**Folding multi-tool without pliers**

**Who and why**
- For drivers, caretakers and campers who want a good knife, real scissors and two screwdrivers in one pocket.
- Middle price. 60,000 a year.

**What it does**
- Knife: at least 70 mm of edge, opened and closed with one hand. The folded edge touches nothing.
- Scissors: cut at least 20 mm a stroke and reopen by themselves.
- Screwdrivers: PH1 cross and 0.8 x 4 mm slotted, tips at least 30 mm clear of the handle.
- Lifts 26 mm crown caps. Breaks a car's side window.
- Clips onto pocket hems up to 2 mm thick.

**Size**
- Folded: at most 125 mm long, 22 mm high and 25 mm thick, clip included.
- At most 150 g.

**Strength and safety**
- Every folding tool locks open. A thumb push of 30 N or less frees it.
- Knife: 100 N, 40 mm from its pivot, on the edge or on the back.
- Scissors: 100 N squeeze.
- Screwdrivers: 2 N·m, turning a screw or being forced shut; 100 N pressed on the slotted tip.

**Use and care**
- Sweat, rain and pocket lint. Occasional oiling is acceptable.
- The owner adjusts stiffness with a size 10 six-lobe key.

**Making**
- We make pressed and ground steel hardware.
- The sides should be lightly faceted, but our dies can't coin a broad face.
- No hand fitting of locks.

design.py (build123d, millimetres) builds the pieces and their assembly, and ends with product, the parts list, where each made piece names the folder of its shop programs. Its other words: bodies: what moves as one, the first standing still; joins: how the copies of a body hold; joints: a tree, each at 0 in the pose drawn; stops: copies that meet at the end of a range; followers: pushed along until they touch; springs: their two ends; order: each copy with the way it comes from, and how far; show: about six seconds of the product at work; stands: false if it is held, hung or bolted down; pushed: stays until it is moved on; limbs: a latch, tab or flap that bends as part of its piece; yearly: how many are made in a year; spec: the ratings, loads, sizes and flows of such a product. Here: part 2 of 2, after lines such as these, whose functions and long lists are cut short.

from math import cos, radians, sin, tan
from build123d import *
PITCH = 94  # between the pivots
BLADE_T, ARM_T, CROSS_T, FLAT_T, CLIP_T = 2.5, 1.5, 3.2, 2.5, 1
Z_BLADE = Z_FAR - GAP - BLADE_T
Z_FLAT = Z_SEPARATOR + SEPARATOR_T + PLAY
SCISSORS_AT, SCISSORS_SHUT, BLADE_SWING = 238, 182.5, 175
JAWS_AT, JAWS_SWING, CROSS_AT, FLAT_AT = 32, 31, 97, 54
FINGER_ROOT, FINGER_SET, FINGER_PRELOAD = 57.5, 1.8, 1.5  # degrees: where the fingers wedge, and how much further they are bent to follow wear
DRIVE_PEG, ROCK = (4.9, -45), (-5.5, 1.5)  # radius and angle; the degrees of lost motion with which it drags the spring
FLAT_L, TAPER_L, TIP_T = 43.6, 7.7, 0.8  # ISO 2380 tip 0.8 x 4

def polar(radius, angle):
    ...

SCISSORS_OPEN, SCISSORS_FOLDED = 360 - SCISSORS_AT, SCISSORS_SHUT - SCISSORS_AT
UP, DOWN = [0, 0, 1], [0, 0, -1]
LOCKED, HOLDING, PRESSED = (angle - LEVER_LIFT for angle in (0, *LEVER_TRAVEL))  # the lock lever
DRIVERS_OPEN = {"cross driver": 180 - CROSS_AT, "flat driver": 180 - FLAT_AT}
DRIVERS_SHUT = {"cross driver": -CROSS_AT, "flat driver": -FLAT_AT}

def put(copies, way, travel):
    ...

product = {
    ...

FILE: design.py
    "stops": [
        {"joint": "blade", "at": 0, "between": ["Blade-1", "Frame-1"]},
        {"joint": "blade", "at": -BLADE_SWING, "between": ["Blade-1", "Frame-1"]},
        {"joint": "scissors", "at": SCISSORS_OPEN, "between": ["Fixed arm-1", "Frame-1"]},
        {"joint": "scissors", "at": SCISSORS_FOLDED, "between": ["Fixed arm-1", "Rear spacer-1"]},
        *[{"joint": "lever", "at": at, "between": ["Moving arm-1", "Fixed arm-1"]} for at in (-JAWS_SWING, 0)],
        *[{"joint": "rocker", "at": at, "between": ["Scissor spring-1", "Fixed arm-1"]} for at in ROCK],
        *[{"joint": name, "at": at, "between": [f"{name.capitalize()}-1", "Lock lever-1"]} for end in (DRIVERS_SHUT, DRIVERS_OPEN) for name, at in end.items()],
        {"joint": "driver lock", "at": HOLDING, "between": ["Lock lever-1", "Cross driver-1"]},
        {"joint": "driver lock", "at": PRESSED, "between": ["Lock lever-1", "Frame-1"]}],

    "order": [
        {"put": ["Frame-1"]},
        put("Lock lever-1", [0, -1, 0], 10), put("Lock pin-1", DOWN, 10),
        put("Backspring-1", [0, 1, 0], 22), put("Floor rivet-1", [0, -1, 0], 6),
        put("Near cover-1, Far cover-1", [0, 1, 0], 22),
        put("Rear spacer-1, Filler ring-1", [0, -1, 0], 20),
        put("Cross driver-1", [0, 1, 0], 20), put("Separator-1", [-1, 0, 0], 16), put("Flat driver-1", [0, 1, 0], 22),
        put("Rear barrel-1", DOWN, 20), put("Clip-1", UP, 6), put("Rear screw-1", UP, 8),
        put("Front spacer-1", [1, 0, 0], 32),
        put("Washer-2", DOWN, 8), put("Blade-1", DOWN, 8), put("Washer-1", DOWN, 6), put("Front barrel-1", DOWN, 18),
        put("Washer-3", UP, 8),
        {"group": "shears", "steps": [{"put": ["Fixed arm-1"]}, put("Moving arm-1", UP, 6), put("Scissor rivet-1", UP, 6)]},
        put("@shears", UP, 12), put("Scissor spring-1", UP, 8), put("Cap washer-1", UP, 6), put("Cap screw-1", UP, 8),
        put("Glass breaker-1", [1, 0, 0], 8)],
    "show": [
        {"move": {"scissors": SCISSORS_OPEN, **DRIVERS_OPEN}, "seconds": 1.3},
        {"move": {"scissor lock": FINGER_SET, "driver lock": LOCKED}, "seconds": 0.2},
        *[{"move": {"lever": at}, "seconds": 0.4} for at in (-JAWS_SWING, 0, -JAWS_SWING)],
        {"move": {"blade lock": -FINGER_SET, "scissor lock": 0, "driver lock": 0}, "seconds": 0.3},
        {"move": {"blade": -BLADE_SWING, "scissors": SCISSORS_FOLDED, **DRIVERS_SHUT}, "seconds": 1.6},
        *[{"move": {"driver lock": at}, "seconds": 0.2} for at in (HOLDING, 0)],
        {"move": {"blade": 0, "scissors": 0, "cross driver": 0, "flat driver": 0}, "seconds": 1.1},
        {"move": {"blade lock": 0, "lever": 0}, "seconds": 0.3}],
    "stands": False,
    "spec": {
        "size": [191, None, 22], "grams": 129,
        "loads": [{"joint": "lever", "newtons": 100}, *[{"joint": name, "newton_metres": 2} for name in DRIVERS_OPEN],
                  {"on": "Blade-1", "newtons": 100, "way": [0, 1, 0], "at": [PITCH + 40, -10, Z_BLADE + BLADE_T / 2]},
                  {"on": "Blade-1", "newtons": 100, "way": [0, -1, 0], "at": [PITCH + 40, 5, Z_BLADE + BLADE_T / 2]},
                  {"on": "Flat driver-1", "newtons": 100, "way": list(-polar(1, FLAT_AT)),
                   "at": list(polar(FLAT_L, FLAT_AT + 3) + (0, 0, Z_FLAT + FLAT_T / 2))}]},
}
